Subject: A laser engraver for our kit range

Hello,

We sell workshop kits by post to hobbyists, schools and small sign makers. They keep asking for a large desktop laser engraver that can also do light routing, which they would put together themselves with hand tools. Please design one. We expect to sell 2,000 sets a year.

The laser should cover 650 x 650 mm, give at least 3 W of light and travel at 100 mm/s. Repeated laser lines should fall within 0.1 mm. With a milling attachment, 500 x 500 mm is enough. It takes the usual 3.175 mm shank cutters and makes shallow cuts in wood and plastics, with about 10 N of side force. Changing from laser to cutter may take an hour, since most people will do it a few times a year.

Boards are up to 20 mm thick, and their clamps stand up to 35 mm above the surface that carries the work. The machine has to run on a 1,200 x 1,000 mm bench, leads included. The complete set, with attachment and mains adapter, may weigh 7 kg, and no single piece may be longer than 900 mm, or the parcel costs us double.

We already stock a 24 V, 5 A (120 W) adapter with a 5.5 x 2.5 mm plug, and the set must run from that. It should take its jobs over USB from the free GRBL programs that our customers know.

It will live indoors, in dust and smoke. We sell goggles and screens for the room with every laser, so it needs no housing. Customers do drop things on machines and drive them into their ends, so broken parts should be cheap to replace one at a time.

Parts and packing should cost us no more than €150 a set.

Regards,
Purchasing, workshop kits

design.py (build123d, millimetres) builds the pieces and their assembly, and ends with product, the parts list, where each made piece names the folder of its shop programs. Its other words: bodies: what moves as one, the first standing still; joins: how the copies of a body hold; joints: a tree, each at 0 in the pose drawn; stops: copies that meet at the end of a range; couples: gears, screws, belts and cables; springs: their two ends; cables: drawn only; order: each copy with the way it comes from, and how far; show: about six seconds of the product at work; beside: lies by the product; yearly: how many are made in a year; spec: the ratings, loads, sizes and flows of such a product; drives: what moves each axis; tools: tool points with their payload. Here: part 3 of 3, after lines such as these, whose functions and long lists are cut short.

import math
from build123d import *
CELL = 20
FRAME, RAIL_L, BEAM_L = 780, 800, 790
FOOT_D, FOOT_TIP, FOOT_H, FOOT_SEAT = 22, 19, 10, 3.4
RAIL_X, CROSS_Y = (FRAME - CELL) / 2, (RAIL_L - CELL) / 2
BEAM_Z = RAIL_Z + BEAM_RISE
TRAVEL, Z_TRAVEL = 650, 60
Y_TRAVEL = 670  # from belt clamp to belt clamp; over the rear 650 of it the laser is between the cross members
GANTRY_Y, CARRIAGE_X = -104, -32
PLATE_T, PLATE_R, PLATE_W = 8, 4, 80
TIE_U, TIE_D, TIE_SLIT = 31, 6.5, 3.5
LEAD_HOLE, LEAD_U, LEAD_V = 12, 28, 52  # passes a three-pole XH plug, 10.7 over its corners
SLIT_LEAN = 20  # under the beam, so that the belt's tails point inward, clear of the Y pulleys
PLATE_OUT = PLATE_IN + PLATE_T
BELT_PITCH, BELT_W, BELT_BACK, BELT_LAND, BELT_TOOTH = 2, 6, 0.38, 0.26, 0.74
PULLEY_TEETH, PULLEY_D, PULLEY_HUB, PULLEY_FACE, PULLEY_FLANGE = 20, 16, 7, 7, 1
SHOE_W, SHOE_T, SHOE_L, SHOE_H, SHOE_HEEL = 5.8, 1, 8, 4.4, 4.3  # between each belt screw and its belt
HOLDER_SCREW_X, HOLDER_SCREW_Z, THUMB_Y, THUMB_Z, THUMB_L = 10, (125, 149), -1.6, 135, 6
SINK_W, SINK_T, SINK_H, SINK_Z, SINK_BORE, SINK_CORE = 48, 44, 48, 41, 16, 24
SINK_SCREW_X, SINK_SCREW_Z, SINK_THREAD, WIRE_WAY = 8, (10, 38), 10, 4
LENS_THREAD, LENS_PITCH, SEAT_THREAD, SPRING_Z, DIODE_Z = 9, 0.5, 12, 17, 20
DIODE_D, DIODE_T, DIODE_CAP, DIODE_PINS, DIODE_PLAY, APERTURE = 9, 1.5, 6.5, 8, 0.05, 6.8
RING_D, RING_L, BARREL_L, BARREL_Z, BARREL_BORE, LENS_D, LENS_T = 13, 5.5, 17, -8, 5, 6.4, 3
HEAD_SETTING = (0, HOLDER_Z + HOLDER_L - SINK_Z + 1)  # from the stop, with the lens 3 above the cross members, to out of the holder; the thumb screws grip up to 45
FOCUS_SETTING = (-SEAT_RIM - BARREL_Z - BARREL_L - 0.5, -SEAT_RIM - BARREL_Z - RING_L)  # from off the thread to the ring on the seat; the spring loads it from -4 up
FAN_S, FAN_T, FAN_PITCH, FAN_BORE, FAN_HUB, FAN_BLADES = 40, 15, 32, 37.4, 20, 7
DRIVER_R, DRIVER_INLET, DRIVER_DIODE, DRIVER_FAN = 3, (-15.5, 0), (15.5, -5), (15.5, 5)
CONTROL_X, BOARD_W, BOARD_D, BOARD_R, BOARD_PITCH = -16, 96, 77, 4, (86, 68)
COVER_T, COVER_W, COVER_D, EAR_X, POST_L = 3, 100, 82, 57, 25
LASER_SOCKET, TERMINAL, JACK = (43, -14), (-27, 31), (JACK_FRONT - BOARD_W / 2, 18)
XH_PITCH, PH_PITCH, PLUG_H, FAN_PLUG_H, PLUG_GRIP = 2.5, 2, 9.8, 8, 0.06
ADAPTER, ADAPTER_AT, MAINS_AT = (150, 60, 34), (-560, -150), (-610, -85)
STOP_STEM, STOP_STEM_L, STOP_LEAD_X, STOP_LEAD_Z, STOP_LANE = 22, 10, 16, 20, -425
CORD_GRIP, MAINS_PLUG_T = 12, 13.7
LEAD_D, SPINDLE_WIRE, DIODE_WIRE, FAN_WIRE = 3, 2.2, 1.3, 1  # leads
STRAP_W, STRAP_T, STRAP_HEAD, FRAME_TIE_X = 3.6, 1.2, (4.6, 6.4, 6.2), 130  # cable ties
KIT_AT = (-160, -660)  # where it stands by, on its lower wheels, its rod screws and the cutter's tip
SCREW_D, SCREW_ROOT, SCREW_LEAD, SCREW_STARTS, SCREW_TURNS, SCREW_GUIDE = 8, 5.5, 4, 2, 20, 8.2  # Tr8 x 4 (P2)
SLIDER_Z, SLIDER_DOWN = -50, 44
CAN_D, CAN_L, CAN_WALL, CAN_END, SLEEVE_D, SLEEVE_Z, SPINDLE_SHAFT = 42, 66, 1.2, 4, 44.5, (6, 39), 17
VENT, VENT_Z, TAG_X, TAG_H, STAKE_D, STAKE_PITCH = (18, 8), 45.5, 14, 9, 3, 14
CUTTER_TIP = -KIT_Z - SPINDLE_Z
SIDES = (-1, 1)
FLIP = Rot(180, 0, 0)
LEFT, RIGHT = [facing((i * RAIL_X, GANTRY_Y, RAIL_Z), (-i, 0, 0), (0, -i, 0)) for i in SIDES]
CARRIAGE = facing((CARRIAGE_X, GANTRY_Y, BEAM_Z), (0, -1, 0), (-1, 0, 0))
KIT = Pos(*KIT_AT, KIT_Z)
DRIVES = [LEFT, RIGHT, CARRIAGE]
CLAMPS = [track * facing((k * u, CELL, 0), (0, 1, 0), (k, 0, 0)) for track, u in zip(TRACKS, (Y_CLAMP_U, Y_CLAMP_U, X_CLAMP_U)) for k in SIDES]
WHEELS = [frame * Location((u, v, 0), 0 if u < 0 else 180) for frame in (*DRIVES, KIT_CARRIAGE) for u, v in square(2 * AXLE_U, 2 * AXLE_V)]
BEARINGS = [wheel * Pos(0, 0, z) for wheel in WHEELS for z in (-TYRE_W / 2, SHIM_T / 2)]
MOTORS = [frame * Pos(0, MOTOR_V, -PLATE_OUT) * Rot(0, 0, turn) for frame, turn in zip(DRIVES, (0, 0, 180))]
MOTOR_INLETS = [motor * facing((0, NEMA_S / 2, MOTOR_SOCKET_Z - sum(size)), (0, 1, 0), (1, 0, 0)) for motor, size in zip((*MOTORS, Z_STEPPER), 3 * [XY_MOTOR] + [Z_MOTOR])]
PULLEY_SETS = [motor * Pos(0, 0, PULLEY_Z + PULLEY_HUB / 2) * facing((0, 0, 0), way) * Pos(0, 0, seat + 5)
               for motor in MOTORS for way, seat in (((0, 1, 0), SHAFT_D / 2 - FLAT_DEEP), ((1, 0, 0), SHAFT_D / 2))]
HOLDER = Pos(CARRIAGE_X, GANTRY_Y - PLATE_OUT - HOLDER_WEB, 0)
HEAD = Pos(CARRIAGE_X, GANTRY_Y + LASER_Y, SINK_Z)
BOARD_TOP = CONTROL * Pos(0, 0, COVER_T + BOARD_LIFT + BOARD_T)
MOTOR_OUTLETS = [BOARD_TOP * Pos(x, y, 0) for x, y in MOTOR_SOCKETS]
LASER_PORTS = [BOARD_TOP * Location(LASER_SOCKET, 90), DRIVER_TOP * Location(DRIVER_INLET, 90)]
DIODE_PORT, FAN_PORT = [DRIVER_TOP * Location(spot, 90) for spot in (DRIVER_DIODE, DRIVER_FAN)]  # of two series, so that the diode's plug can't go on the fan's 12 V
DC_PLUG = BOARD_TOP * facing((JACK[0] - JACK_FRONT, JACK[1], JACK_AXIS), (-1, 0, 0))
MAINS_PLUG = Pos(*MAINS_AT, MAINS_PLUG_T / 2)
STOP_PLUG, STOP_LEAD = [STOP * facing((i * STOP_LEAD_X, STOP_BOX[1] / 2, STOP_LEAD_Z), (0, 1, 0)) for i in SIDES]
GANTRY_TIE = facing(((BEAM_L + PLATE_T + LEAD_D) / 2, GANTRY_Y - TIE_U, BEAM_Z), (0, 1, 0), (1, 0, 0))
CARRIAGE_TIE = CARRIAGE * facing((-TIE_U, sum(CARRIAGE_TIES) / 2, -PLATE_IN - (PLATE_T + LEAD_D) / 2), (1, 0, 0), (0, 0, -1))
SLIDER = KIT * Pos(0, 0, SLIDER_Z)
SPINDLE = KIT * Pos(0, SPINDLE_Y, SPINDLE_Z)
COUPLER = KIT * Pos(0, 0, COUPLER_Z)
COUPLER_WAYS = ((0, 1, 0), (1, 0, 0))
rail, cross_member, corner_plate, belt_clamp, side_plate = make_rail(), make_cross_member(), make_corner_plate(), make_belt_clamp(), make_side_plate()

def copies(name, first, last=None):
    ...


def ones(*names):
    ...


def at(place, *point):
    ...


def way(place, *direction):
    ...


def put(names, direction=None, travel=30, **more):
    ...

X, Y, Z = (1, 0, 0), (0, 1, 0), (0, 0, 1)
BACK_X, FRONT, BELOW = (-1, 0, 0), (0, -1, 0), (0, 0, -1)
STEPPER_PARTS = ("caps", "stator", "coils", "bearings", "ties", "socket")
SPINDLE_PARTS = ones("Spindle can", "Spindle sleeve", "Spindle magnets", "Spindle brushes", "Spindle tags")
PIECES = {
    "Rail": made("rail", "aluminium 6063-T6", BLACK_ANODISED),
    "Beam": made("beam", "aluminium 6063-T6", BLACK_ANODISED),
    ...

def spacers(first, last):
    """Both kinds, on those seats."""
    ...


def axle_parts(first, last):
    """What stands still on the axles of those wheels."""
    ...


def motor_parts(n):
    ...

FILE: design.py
LASER_HEAD = (ones("Laser slide", "Stop screw", "Heat sink", "Diode seat", "Laser diode", "Diode keeper", "Seat screw", "Focus spring", "Fan frame", "Laser driver")
              + copies("Sink screw", 1, 4) + copies("Driver spacer", 1, 4) + copies("Fan screw", 1, 4) + ["Laser socket-2", "Laser plug-2"]
              + ones("Head socket", "Head plug", "Fan socket", "Fan plug"))
ROTORS = ("left pulley", "right pulley", "x pulley")
BODIES = {
    "frame": [],  # with the adapter, the stop button and the kit's fixed part, which stand beside it and are joined to it by leads only
    "gantry": (ones("Beam", "X belt", "Plate tie") + copies("Side plate", 1, 2) + copies("Beam screw", 1, 4) + copies("Y axle", 1, 8) + axle_parts(1, 8) + motor_parts(1) + motor_parts(2)
               + copies("Motor screw", 1, 8) + copies("Motor washer", 1, 8) + copies("Belt bight", 1, 2) + copies("Beam clamp", 1, 2) + copies("Clamp nut", 9, 12) + copies("Clamp screw", 5, 6)
               + copies("Belt shoe", 5, 6) + copies("Belt screw", 5, 6) + copies("Motor plug", 5, 6)),
    "carriage": (ones("Motor plate", "Laser plate", "Laser holder") + copies("X axle", 1, 4) + axle_parts(9, 12) + motor_parts(3) + copies("Motor screw", 9, 12) + copies("Motor washer", 9, 12)
                 + ["Belt bight-3", "Motor plug-7", "Plate tie-2"] + copies("Holder screw", 1, 4) + copies("Thumb screw", 1, 2)),
    "head": LASER_HEAD,
    "lens": ones("Lens barrel", "Lens"),
    **{name: [f"Stepper rotor-{n}", f"Pulley-{n}", *copies("Pulley screw", 2 * n - 1, 2 * n)] for n, name in enumerate(ROTORS, 1)},
    **{f"wheel {n}": [f"Tyre-{n}", *copies("Outer ring", 2 * n - 1, 2 * n)] for n in range(1, len(WHEELS) + 1)},
    "fan": ["Fan rotor-1"],
    "z screw": ones("Z stepper rotor", "Coupler", "Lead screw") + copies("Upper coupler screw", 1, 2) + copies("Lower coupler screw", 1, 2),
    "slider": (ones("Slider angle", "Slider deck", "Lead nut", "Spindle mount") + SPINDLE_PARTS + copies("Nut screw", 1, 2) + copies("Spindle screw", 1, 2) + copies("Spindle washer", 1, 2)
               + [copy for name in ("Bush", "Standoff", "Deck screw", "Standoff screw", "Mount washer", "Mount screw", "Mount nut") for copy in copies(name, 1, 4)]),
    "spindle": ones("Spindle armature", "Spindle winding", "Chuck", "Collet", "Collet nut", "Cutter") + copies("Chuck screw", 1, 2),
}


def hinge(name, on, place):
    return {"name": name, "type": "hinge", "on": on, "moves": name, "at": at(place), "axis": way(place)}


JOINTS = [
    {"name": "y", "type": "slide", "on": "frame", "moves": "gantry", "at": at(LEFT), "axis": Y, "range": [i * Y_TRAVEL / 2 - GANTRY_Y for i in SIDES]},
    {"name": "x", "type": "slide", "on": "gantry", "moves": "carriage", "at": at(CARRIAGE), "axis": X, "range": [i * TRAVEL / 2 - CARRIAGE_X for i in SIDES]},
    # The kit works on the beam, with its bracket at WORK_Z; where it stands by on the table, only the top 16 of its stroke is free
    {"name": "z", "type": "slide", "on": "frame", "moves": "slider", "at": at(SLIDER), "axis": Z, "range": [-SLIDER_DOWN, Z_TRAVEL - SLIDER_DOWN]},
    {"name": "height", "type": "slide", "on": "carriage", "moves": "head", "at": at(HOLDER, 0, 0, THUMB_Z), "axis": Z, "range": list(HEAD_SETTING),
     "comes_out": True, "holds_by": ["Thumb screw-1", "Laser slide-1"]},
    {"name": "focus", "type": "screw", "on": "head", "moves": "lens", "at": at(HEAD), "axis": Z, "pitch": LENS_PITCH, "range": [360 * z / LENS_PITCH for z in FOCUS_SETTING],
     "comes_out": True, "holds_by": ["Focus spring-1", "Lens barrel-1"]},
    hinge("spindle", "slider", SPINDLE * FLIP),
    hinge("z screw", "frame", COUPLER),
    hinge("fan", "head", HEAD * Pos(0, 0, SINK_H + FAN_T / 2)),
    *[hinge(name, on, place) for name, on, place in zip(ROTORS, ("gantry", "gantry", "carriage"), MOTORS)],
    *[hinge(f"wheel {n}", "gantry" if n <= 8 else "carriage" if n <= 12 else "frame", place) for n, place in enumerate(WHEELS, 1)],
]
TURN_A_MM = 360 / (PULLEY_TEETH * BELT_PITCH)
# Each belt is fixed at both ends and its pulley rolls along it, 40 mm a turn, as a pinion does on a rack.
# It is one length, drawn as a straight run from clamp to clamp and a bight that goes with the carriage
COUPLES = [
    *[{"follows": name, "drive": axis, "ratio": sense * TURN_A_MM, "between": [f"Pulley-{n}", f"Belt bight-{n}"]}
      for n, (name, axis, sense) in enumerate(zip(ROTORS, "yyx", (1, -1, -1)), 1)],
    {"follows": "z screw", "drive": "z", "ratio": -360 / SCREW_LEAD, "between": ["Lead screw-1", "Lead nut-1"], "unit": True},
    *[{"follows": f"wheel {n}", "drive": "y" if n <= 8 else "x", "friction": True, "between": [f"Tyre-{n}", "Rail-1" if n <= 4 else "Rail-2" if n <= 8 else "Beam-1"]}
      for n in range(1, 13)],
]
# Set screws, and the kit's screws that have no lock nut or spring washer, go in with thread locker; the diode and its seat, with heat paste.
# The bracket's screws pass through the kit plate, and take a dry-film locker that is safe on plastics, put on and dried beforehand.
JOINS = [
    *[[f"Outer ring-{n}", f"Tyre-{(n + 1) // 2}", "press"] for n in range(1, len(BEARINGS) + 1)],
    ["Lens-1", "Lens barrel-1", "glue"],
    *[[f"Bush-{n}", "Slider angle-1" if n <= 2 else "Slider deck-1", "press"] for n in range(1, 5)],
    *[[copy, "Slider angle-1", "press"] for copy in copies("Mount nut", 1, 4)],
    ["Cutter-1", "Collet-1", "press"],
    ["Frame tie-1", "Cross member-2", "tie"], ["Plate tie-1", "Side plate-2", "tie"], ["Plate tie-2", "Motor plate-1", "tie"],
    *[[copy, "Controller-1", "solder"] for copy in copies("Driver socket", 1, 3) + copies("Motor socket", 1, 4) + ones("Laser socket", "Spindle terminal", "Power jack")],
    *[[copy, "Laser driver-1", "solder"] for copy in ["Laser socket-2", *ones("Head socket", "Fan socket")]],
    *[[f"Driver sink-{n}", f"Step driver-{n}", "glue"] for n in (1, 2, 3)],
    ["Power plug-1", "Power jack-1", "press"], ["Power plug-2", "Stop box-1", "press"], ["Stop button-1", "Stop box-1", "press"],
    *[[f"Step driver-{n}", f"Driver socket-{n}", "press"] for n in (1, 2, 3)],
    *[[f"Motor plug-{n}", socket, "press"] for n, socket in enumerate(copies("Motor socket", 1, 4) + copies("Stepper socket", 1, 3) + ["Z stepper socket-1"], 1)],
    *[[f"{name} plug-{n}", f"{name} socket-{n}", "press"] for name, n in (("Laser", 1), ("Laser", 2), ("Head", 1), ("Fan", 1))],
]


def wheel_group(n):
    out, back = way(WHEELS[n - 1]), way(WHEELS[n - 1], 0, 0, -1)
    return {"group": f"wheel {n}", "steps": [put([f"Tyre-{n}"]), put([f"Outer ring-{2 * n - 1}", f"Inner ring-{2 * n - 1}"], back), put([f"Shim-{n}"], out),
                                             put([f"Outer ring-{2 * n}", f"Inner ring-{2 * n}"], out)]}


def wheels(first, direction):
    return put([f"@wheel {n}" for n in range(first, first + 4)], direction, 60)


def motor_steps(n):
    motor = MOTORS[n - 1]
    return [put(motor_parts(n) + [f"Stepper rotor-{n}"], way(motor, 0, 0, -1), 40), *[put(copies(name, 4 * n - 3, 4 * n), way(motor)) for name in ("Motor washer", "Motor screw")],
            put([f"Pulley-{n}"], way(motor)), *[put([f"Pulley screw-{k}"], way(PULLEY_SETS[k - 1]), 12) for k in (2 * n - 1, 2 * n)]]


def side_carriage(n):
    first, inward, outward = 4 * n - 3, way(DRIVES[n - 1]), way(DRIVES[n - 1], 0, 0, -1)
    return {"group": f"side carriage {n}", "steps": [
        put([f"Side plate-{n}"]), *motor_steps(n), *[put(copies(name, first, first + 3), outward, 45) for name in ("Axle washer", "Y axle")],
        put(spacers(first, first + 3), inward, 40), wheels(first, inward), put(copies("Lock nut", first, first + 3), inward)]}


def axle_steps(first, axles, rear):
    return [put(copies("Axle washer", first + 8, first + 11), FRONT), put(copies(axles, 1, 4), FRONT, 65), put(spacers(first + 8, first + 11), Y, 60), wheels(first, Y),
            put(spacers(first, first + 3), Y, 40), put([rear], Y, 45), *[put(copies(name, first, first + 3), Y) for name in ("Axle washer", "Lock nut")]]


def clamp_nuts(n):
    return [put([f"Clamp nut-{k}"], way(CLAMPS[(k - 1) // 2], 1, 0, 0), 30) for k in range(4 * n - 3, 4 * n + 1)]

def belt_steps(n, belt, clamps, lean=0):
    """The belt is laid in the open slot and its shoes are slid in; then the clamps go down over its tails."""
    ends, up = (2 * n - 1, 2 * n), way(CLAMPS[2 * n - 1])
    slit = (-math.sin(math.radians(lean)), 0, math.cos(math.radians(lean)))
    return [put([belt, f"Belt bight-{n}"], in_place="threaded"),
            *[put([f"Belt shoe-{k}"], path=[way(CLAMPS[k - 1], -SHOE_L, 0, 0), way(CLAMPS[k - 1], 0, 0, CELL)]) for k in ends],
            *[put([clamp], way(CLAMPS[k - 1], *slit), 55) for clamp, k in zip(clamps, ends)], *[put(copies(name, *ends), up, 15) for name in ("Clamp screw", "Belt screw")]]


def cross_member(n):
    first = 4 * n - 3
    return {"group": f"cross member {n}", "steps": [
        put([f"Cross member-{n}"]), *([put(["Base nut-2"], X, FRAME), put(["Base nut-1"], BACK_X, FRAME)] if n == 2 else []),
        *[put([f"Corner nut-{first + k}"], side, 50) for k, side in ((1, BACK_X), (0, BACK_X), (3, X), (2, X))],
        put([f"Foot nut-{2 * n - 1}"], BACK_X), put([f"Foot nut-{2 * n}"], X), put(copies("Foot", 2 * n - 1, 2 * n), BELOW), put(copies("Foot screw", 2 * n - 1, 2 * n), BELOW)]}


ORDER = [
    *[wheel_group(n) for n in range(1, len(WHEELS) + 1)],
    side_carriage(1), side_carriage(2), cross_member(1), cross_member(2),
    {"group": "x drive", "steps": [put(["Motor plate-1"]), *motor_steps(3)]},
    {"group": "x carriage", "steps": [put(["Laser plate-1"]), put(["Laser holder-1"], FRONT), put(copies("Holder screw", 1, 4), Y), *axle_steps(9, "X axle", "@x drive")]},
    {"group": "beam", "steps": [put(["Beam-1"]), put(["@x carriage"], BACK_X, BEAM_L / 2 + PLATE_W), *clamp_nuts(3), *belt_steps(3, "X belt-1", copies("Beam clamp", 1, 2), SLIT_LEAN)]},
    {"group": "lens", "steps": [put(["Lens barrel-1"]), put(["Lens-1"], Z)]},
    {"group": "cartridge", "steps": [put(["Diode seat-1"]), put(["Laser diode-1"], Z), put(["Diode keeper-1"], Z), put(["Focus spring-1"], BELOW), put(["@lens"], BELOW)]},
    {"group": "laser driver", "steps": [put(["Laser driver-1"]), put(["Laser socket-2", *ones("Head socket", "Fan socket")], Z)]},
    {"group": "laser head", "steps": [
        put(["Heat sink-1"]), put(["@cartridge"], BELOW, 45), put(["Seat screw-1"], Y),
        put(ones("Fan frame", "Fan rotor"), Z), put(copies("Driver spacer", 1, 4), Z), put(["@laser driver"], Z), put(copies("Fan screw", 1, 4), Z, 40),
        put(ones("Head plug", "Fan plug"), Z, 15), put(["Laser slide-1"], Y), put([*copies("Sink screw", 1, 4), "Stop screw-1"], Y)]},
    {"group": "board", "steps": [
        put(["Controller-1"]), put(copies("Driver socket", 1, 3) + copies("Motor socket", 1, 4) + ones("Laser socket", "Spindle terminal", "Power jack"), Z),
        put(copies("Step driver", 1, 3), Z), put(copies("Driver sink", 1, 3), Z)]},
    {"group": "controller", "steps": [
        put(["Controller base-1"]), put(copies("Board screw", 1, 4), BELOW), put(copies("Board spacer", 1, 4), Z), put(["@board"], Z), put(copies("Cover post", 1, 4), Z)]},
    {"group": "slider", "steps": [
        put(["Slider angle-1"]), put(copies("Mount nut", 1, 4), Y, 10), put(copies("Bush", 1, 2), Z), put(["Lead nut-1"], Z), put(copies("Nut screw", 1, 2), BELOW)]},
    {"group": "deck", "steps": [put(["Slider deck-1"]), put(copies("Bush", 3, 4), Z), put(copies("Standoff", 1, 4), BELOW), put(copies("Deck screw", 1, 4), Z)]},
    {"group": "z drive", "steps": [
        put(ones(*[f"Z stepper {part}" for part in (*STEPPER_PARTS, "rotor")])), put(["Coupler-1"], BELOW),
        put(["Lead screw-1"], BELOW), *[put([f"{end} coupler screw-{n}" for end in ("Upper", "Lower")], side, 10) for n, side in enumerate(COUPLER_WAYS, 1)]]},
    {"group": "kit", "steps": [
        put(["Kit plate-1"]), put(["Z bracket-1"], FRONT), put(copies("Bracket screw", 1, 4), FRONT), *[put(copies(name, 1, 4), Y) for name in ("Bracket washer", "Bracket nut")],
        *axle_steps(13, "Kit axle", "Kit rear plate-1"),
        put(copies("Guide rod", 1, 2), BELOW), put(copies("Rod screw", 1, 2), Z), put(copies("Motor spacer", 1, 4), Z), put(["@z drive"], Z, 130),
        put(copies("Z motor screw", 1, 4), BELOW),
        # The slider's two halves are screwed together on the rods, which line up their bushes
        put(["@deck"], BELOW, 110), put(["@slider"], BELOW, 110), put(copies("Standoff screw", 1, 4), BELOW),
        put(["End plate-1"], BELOW), put(copies("Rod screw", 3, 4), BELOW), put(["Spindle mount-1"], FRONT), *[put(copies(name, 1, 4), FRONT) for name in ("Mount washer", "Mount screw")],
        put(SPINDLE_PARTS + ones("Spindle armature", "Spindle winding"), Z, 70), put(copies("Spindle washer", 1, 2), BELOW), put(copies("Spindle screw", 1, 2), BELOW),
        put(["Chuck-1"], BELOW), put(["Chuck screw-1"], BACK_X, 10), put(["Chuck screw-2"], X, 10), put(["Collet-1"], BELOW), put(["Collet nut-1"], BELOW), put(["Cutter-1"], BELOW)]},
    put(["@cross member 2"]), put(copies("Rail", 1, 2), Z), put(["@side carriage 1", "@side carriage 2"], FRONT, RAIL_L / 2), *clamp_nuts(1), *clamp_nuts(2),
    put(["@cross member 1"], FRONT),
    *[step for first, side in ((1, FRONT), (3, Y)) for step in (
        put(copies("Corner plate", first, first + 1), side), put(copies("Rail screw", 2 * first - 1, 2 * first + 2) + copies("Corner screw", 2 * first - 1, 2 * first + 2), side))],
    *belt_steps(1, "Left belt-1", copies("Belt clamp", 1, 2)), *belt_steps(2, "Right belt-1", copies("Belt clamp", 3, 4)),
    put(["@beam"], Z, 120), put(copies("Beam screw", 1, 2), BACK_X), put(copies("Beam screw", 3, 4), X),
    put(["@laser head"], Z, 130), put(["Thumb screw-1"], BACK_X), put(["Thumb screw-2"], X),
    put(["@controller"], Z), put(copies("Base screw", 1, 2), Z), put(["@kit"], Z, 120), put(ones("Adapter", "Mains plug"), Z), put(ones("Stop box", "Stop button"), Z),
    put(copies("Motor plug", 1, 7) + copies("Laser plug", 1, 2), Z, 15), put(["Motor plug-8"], Y, 15), put(["Power plug-1"], BACK_X), put(["Power plug-2"], Y),
    put(["Controller cover-1"], Z), put(copies("Cover screw", 1, 4), Z), put(["Frame tie-1", *copies("Plate tie", 1, 2)], in_place="tied"),
]


def lead(d, finish, *stops):
    return {"d": d, "finish": finish, "through": [[body, [round(v, 2) for v in point], list(heading)] for body, point, heading in stops]}


def leaving(socket, body="frame"):
    return body, at(socket, 0, 0, PLUG_H), way(socket)


def entering(socket, body):
    return body, at(socket, 0, 0, PLUG_H), way(socket, 0, 0, -1)


LANE_X, LANE_Y, LANE_PITCH, KIT_LANES = FRAME / 2 + 65, RAIL_L / 2 + 65, 3.3, 25
LOOP_BEND, LOOP_BACK, LOOP_DROP, FOLD, FOLD_GAP, ARCH_R = -190, 170, 45, (50, 290), 40, 14
CONTROL_EDGE = CROSS_Y + COVER_D / 2
PLATE_X = BEAM_L / 2 + PLATE_T / 2
TIE_Y, LOW_TIE = GANTRY_Y + TIE_U, BEAM_Z - CELL / 2
# Lanes from the inside out: laser, right Y, left Y, X, Z and the spindle's two wires
LANES = 5 * [LEAD_D] + 2 * [SPINDLE_WIRE]
GANTRY_STACK, CARRIAGE_STACK = {0: 1.5, 3: 0.5, 2: -0.5, 1: -1.5}, {0: 0.5, 3: -0.5}


def round_the_back(lane):
    """Under the tie on the rear cross member, down to the table and round the right rear corner."""
    d, out = LANES[lane], lane * LANE_PITCH
    x = LANE_X + out + (KIT_LANES if lane > 3 else 0)
    return [("frame", (FRAME_TIE_X, RAIL_L / 2 + d / 2, FOOT_H + CELL - sum(LANES[:lane]) - d / 2), X), ("frame", (FRAME_TIE_X + 110, LANE_Y + out, d / 2), X),
            ("frame", (x - out - 40, LANE_Y + out, d / 2), X), ("frame", (x, LANE_Y - 40, d / 2), FRONT)]


def from_motor_socket(lane, socket):
    return [leaving(socket), ("frame", at(socket, 0, ARCH_R, PLUG_H + ARCH_R), Y),
            ("frame", (at(socket)[0] + 30, CONTROL_EDGE + 30, 52 - lane * LANE_PITCH * 1.5), (1, 0, -0.5)), *round_the_back(lane)]


def y_loop(lane):
    """The rolling loop beside the right rail, from the middle of the travel up to the tie on the side plate."""
    x, z = LANE_X + lane * LANE_PITCH, BEAM_Z + GANTRY_STACK[lane] * LEAD_D
    tie = at(GANTRY_TIE, PLATE_T / 2, 0, 0)
    return [*[("frame", (x, y, LEAD_D / 2), FRONT) for y in (0, LOOP_BEND)], ("gantry", (tie[0] + 12 + lane * LANE_PITCH, LOOP_BEND, z - 12), (-0.3, 1, 0.3)),
            ("gantry", (tie[0], tie[1], z), Y)]


def past_beam_screws(lane):
    return "gantry", (PLATE_X + 20, GANTRY_Y + 5, BEAM_Z + GANTRY_STACK[lane] * LEAD_D), Y


def x_loop(lane):
    """The free loop behind the beam, from the right side plate to the tie on the carriage, long enough for the far end of X."""
    x, y, z = at(CARRIAGE_TIE, PLATE_T / 2, 0, 0)
    z += CARRIAGE_STACK[lane] * LEAD_D
    return [past_beam_screws(lane), ("gantry", (PLATE_X + 20, GANTRY_Y + LOOP_BACK, z - LOOP_DROP), Y), ("carriage", (x + 22, y + LOOP_BACK, z - LOOP_DROP), FRONT),
            ("carriage", (x + 22, y + 22, z), FRONT), ("carriage", (x, y, z), BACK_X)]


def to_motor(n, body):
    return entering(MOTOR_INLETS[n - 1], body)


def head_wire(d, finish, start, port, plug_h, aside):
    """From inside the laser head, up its right side and into its plug."""
    x, y, top = at(port, 0, 0, plug_h)
    return lead(d, finish, *start, ("head", (CARRIAGE_X + SINK_W / 2 + 2, y + aside, top - 12), Z), ("head", (x + 5.2, y + aside, top + 6), BACK_X),
                ("head", (x, y + aside, top), BELOW))


def spindle_wire(lane, finish, side):
    """3 m long, for the way over the gantry; while the kit stands by, what is spare lies folded on the table."""
    x, y, z = at(BOARD_TOP, TERMINAL[0] + side * 2.5, TERMINAL[1], 3.5)
    tag = at(SPINDLE, side * TAG_X, 0, CAN_L + TAG_H)
    inner = LANE_X + KIT_LANES + lane * LANE_PITCH
    legs = [(inner, FOLD[:1], FRONT), (inner + FOLD_GAP + side * LANE_PITCH, FOLD, Y), (inner + 2 * FOLD_GAP, FOLD[::-1], FRONT)]
    return lead(SPINDLE_WIRE, finish, ("frame", (x, y, z), Y), ("frame", (x, CONTROL_EDGE + 8, z), Y), ("frame", (x + 40, CONTROL_EDGE + 30, 52 - lane * LANE_PITCH * 1.5), (1, 0, -0.3)),
                *round_the_back(lane), *[("frame", (u, v, SPINDLE_WIRE / 2), heading) for u, ends, heading in legs for v in ends], *to_the_kit(lane),
                ("slider", (tag[0] + 25, tag[1], tag[2] + 22 - 4 * side), BACK_X), ("slider", tag, BELOW))


def to_the_kit(lane):
    out, z = lane * LANE_PITCH, LANES[lane] / 2
    return [("frame", (LANE_X + KIT_LANES + out, KIT_AT[1] + 80, z), FRONT), *[("frame", (x, KIT_AT[1] - out, z), BACK_X) for x in (LANE_X - 55, KIT_AT[0] + 170)]]


# Rails. 24 V 5 A: adapter, stop button, DC lead, jack J1, fuse F1 (7 A slow; the adapter's own cut-off guards lead and jack), MOSFET Q2 under power switch SW1, which cuts every drive and the laser.
#   12 V 3 A: step-down U1 from 24 V, for the laser head (1.1 A).  5 V 0.5 A: regulator U2 from 12 V, for the logic.
#   Milling draws 4.9 A at most: spindle 3.9, four steppers with their drivers 0.9, fan and logic 0.1. With the laser it draws 1.6 A.
# Y motors: in series on driver A3 (1.3 A), sockets J6 and J7, one four-core lead each.  X motor: A2 (1.3 A), J5.  Z motor: A1 (1.5 A), J4.
# The processor's one tool output (D11) goes through slide switch SW3 to the spindle or to the laser, never to both.
# Spindle: MOSFET Q1, terminal J3, two wires of 1 mm2. A diode and a capacitor after SW3 hold D11's pulses as a steady signal, so that Q1 gives full voltage or none and a jam always reaches the limit.
#   Comparator U5 chops it at a mean draw of 3.5 to 3.9 A; the motor takes 3.7 A at its rated torque,
#   and gets the 4.9 A of its peak torque at three quarters of the voltage, for three seconds. Q3 cuts off a spindle that jams at working speed, after about a second,
#   and any spindle that U5 has held at its limit for four seconds. Either also pulls GRBL's reset input (A0) low, which halts the axes.
# Laser: J8 (12 V, ground, PWM), three-core lead to the driver on the head, which feeds the diode (2.2 A constant, XH plug) and the fan (0.1 A, PH plug)
#   by two wires each.  There are no encoders, brakes or sensors.
# Spare outlets: J9 and J10 (12 V, XH). The input for a touch probe, J11, is a PH socket, so that their plugs can't be swapped. USB: J2, through the TVS array U7 to bridge U4.
# With the kit on the beam, the laser's lead is drawn out through the carriage's holes, and the Z lead and the spindle's wires take its way through both loops and their ties.
CABLES = [
    lead(5, "black rubber", ("frame", at(MAINS_PLUG), BACK_X), ("frame", (ADAPTER_AT[0] - ADAPTER[0] / 2 - 50, (ADAPTER_AT[1] + MAINS_AT[1]) / 2, 5), FRONT),
         ("frame", (ADAPTER_AT[0] - ADAPTER[0] / 2 - CORD_GRIP, ADAPTER_AT[1], ADAPTER[2] / 2), X)),
    lead(4, "black rubber", ("frame", (ADAPTER_AT[0] + ADAPTER[0] / 2 + CORD_GRIP, ADAPTER_AT[1], ADAPTER[2] / 2), X),
         ("frame", (ADAPTER_AT[0] + ADAPTER[0] / 2 + 40, ADAPTER_AT[1] - 35, 10), FRONT), ("frame", at(STOP_PLUG, 0, 0, 28), FRONT)),
    lead(4, "black rubber", ("frame", at(STOP_LEAD, 0, 0, CORD_GRIP), Y), *[("frame", (STOP_LANE, y, 2), Y) for y in (-260, 370)],
         *[("frame", (x, 425, 2), X) for x in (-375, -200)], ("frame", at(DC_PLUG, 0, 0, 28), X)),
    lead(LEAD_D, "black rubber", leaving(LASER_PORTS[0]), ("frame", at(LASER_PORTS[0], 0, -ARCH_R, PLUG_H + ARCH_R), X), ("frame", (CONTROL_X + 100, RAIL_L / 2 + 4, 45), (1, 0.3, -0.6)),
         *round_the_back(0), *y_loop(0), *x_loop(0), ("carriage", (CARRIAGE_X - 5, GANTRY_Y + 34, BEAM_Z + 9), (-1, 0.6, -0.1)),
         ("carriage", (CARRIAGE_X - LEAD_U, GANTRY_Y + 55, BEAM_Z - 25), BELOW), ("carriage", (CARRIAGE_X - LEAD_U, GANTRY_Y + PLATE_OUT + 5, BEAM_Z - LEAD_V), FRONT),
         ("carriage", (CARRIAGE_X - LEAD_U, GANTRY_Y - PLATE_OUT - 2, BEAM_Z - LEAD_V), FRONT), ("head", (CARRIAGE_X - LEAD_U - 3, GANTRY_Y - 41, BEAM_Z - 34), Z),
         ("head", at(LASER_PORTS[1], 15, 15.5, PLUG_H), Z), ("head", at(LASER_PORTS[1], 7.5, 7.75, PLUG_H + 11), (1, -1, 0)), entering(LASER_PORTS[1], "head")),
    lead(LEAD_D, "black rubber", *from_motor_socket(1, MOTOR_OUTLETS[3]), *y_loop(1), ("gantry", at(MOTOR_INLETS[1], 11, -11, PLUG_H + 13), (1, 0.8, 0)), to_motor(2, "gantry")),
    lead(LEAD_D, "black rubber", *from_motor_socket(2, MOTOR_OUTLETS[2]), *y_loop(2), past_beam_screws(2), ("gantry", (PLATE_X + PLATE_T / 2, TIE_Y, LOW_TIE), BACK_X),
         ("gantry", (PLATE_X - PLATE_T / 2, TIE_Y, LOW_TIE), BACK_X), *[("gantry", (i * (TRAVEL / 2 + PLATE_W / 2 - 4), GANTRY_Y + CELL / 2 - 4, LOW_TIE), BACK_X) for i in (1, -1)],
         ("gantry", (-PLATE_X, TIE_Y, LOW_TIE), BACK_X), ("gantry", (-PLATE_X - 27, TIE_Y - 15, LOW_TIE + 5), (-0.4, -1, 0.2)), to_motor(1, "gantry")),
    lead(LEAD_D, "black rubber", *from_motor_socket(3, MOTOR_OUTLETS[1]), *y_loop(3), *x_loop(3), ("carriage", (CARRIAGE_X + 9, GANTRY_Y + 39, BEAM_Z + 3), (-0.6, 1, -0.2)), to_motor(3, "carriage")),
    lead(LEAD_D, "black rubber", *from_motor_socket(4, MOTOR_OUTLETS[0]), *to_the_kit(4), ("frame", at(KIT, 70, 35, -20), (-0.3, 0.2, 1)),
         ("frame", at(MOTOR_INLETS[3], -16, 0, PLUG_H + 16), BACK_X), to_motor(4, "frame")),
    spindle_wire(5, "red plastic", 1), spindle_wire(6, "black plastic", -1),
    *[head_wire(DIODE_WIRE, finish, [("head", at(HEAD, side * 1.25, 0, DIODE_Z + DIODE_PINS), Z), ("head", at(HEAD, SINK_BORE / 2, side * 0.8, SINK_H - WIRE_WAY / 2), X),
                                     ("head", at(HEAD, FAN_S / 2, side * 0.8, SINK_H - WIRE_WAY / 2), X)], DIODE_PORT, PLUG_H, side * XH_PITCH / 2)
      for side, finish in zip(SIDES, ("black plastic", "red plastic"))],
    *[head_wire(FAN_WIRE, finish, [("head", at(HEAD, FAN_S / 2, DRIVER_FAN[1] + side * 0.6, SINK_H + 2), X)], FAN_PORT, FAN_PLUG_H, side * PH_PITCH / 2)
      for side, finish in zip(SIDES, ("black plastic", "red plastic"))],
]

product = {
    "name": "Laser engraver with Z axis kit",
    "yearly": 2000,
    "pieces": PIECES, "bodies": BODIES, "joins": JOINS, "joints": JOINTS, "couples": COUPLES, "cables": CABLES, "order": ORDER,
    "stops": [{"joint": "height", "at": HEAD_SETTING[0], "between": ["Stop screw-1", "Laser holder-1"]}],
    "springs": [{"copy": "Focus spring-1", "from": ["head", at(HEAD, 0, 0, SPRING_Z)], "to": ["lens", at(HEAD, 0, 0, BARREL_Z + BARREL_L)]}],
    "drives": [
        {"joint": "y", "by": ["Stepper stator-1", "Stepper rotor-1"], "rated": 40, "peak": 80, "speed": 100},  # both Y motors together; the left one is named
        {"joint": "x", "by": ["Stepper stator-3", "Stepper rotor-3"], "rated": 20, "peak": 40, "speed": 100},
        {"joint": "z", "by": ["Z stepper stator-1", "Z stepper rotor-1"], "rated": 110, "peak": 220, "speed": 10},
        {"joint": "spindle", "by": ["Spindle can-1", "Spindle armature-1"], "rated": 0.07, "peak": 0.095, "speed": 60000},
    ],
    "tools": [{"on": "Laser holder-1", "at": at(HEAD, 0, 0, BARREL_Z), "payload_kg": 1.4}, {"on": "Cutter-1", "at": at(SPINDLE, 0, 0, CUTTER_TIP), "payload_kg": 1}],
    "beside": ["Adapter-1", "Stop box-1"],
    "show": [{"move": {"y": y, "x": x, "z": z, "spindle": 720 * k, "fan": 1080 * k}, "seconds": seconds, "light": True}
             for k, (y, x, z, seconds) in enumerate([(-200, -260, 0, 0.8), (-200, 330, 15, 1.2), (90, 330, 0, 0.7), (90, -260, 15, 1.2), (420, 330, 15, 1.3), (0, 0, 0, 1)], 1)],
    "spec": {"grams": 7000, "volts": 24, "watts": 120},
}
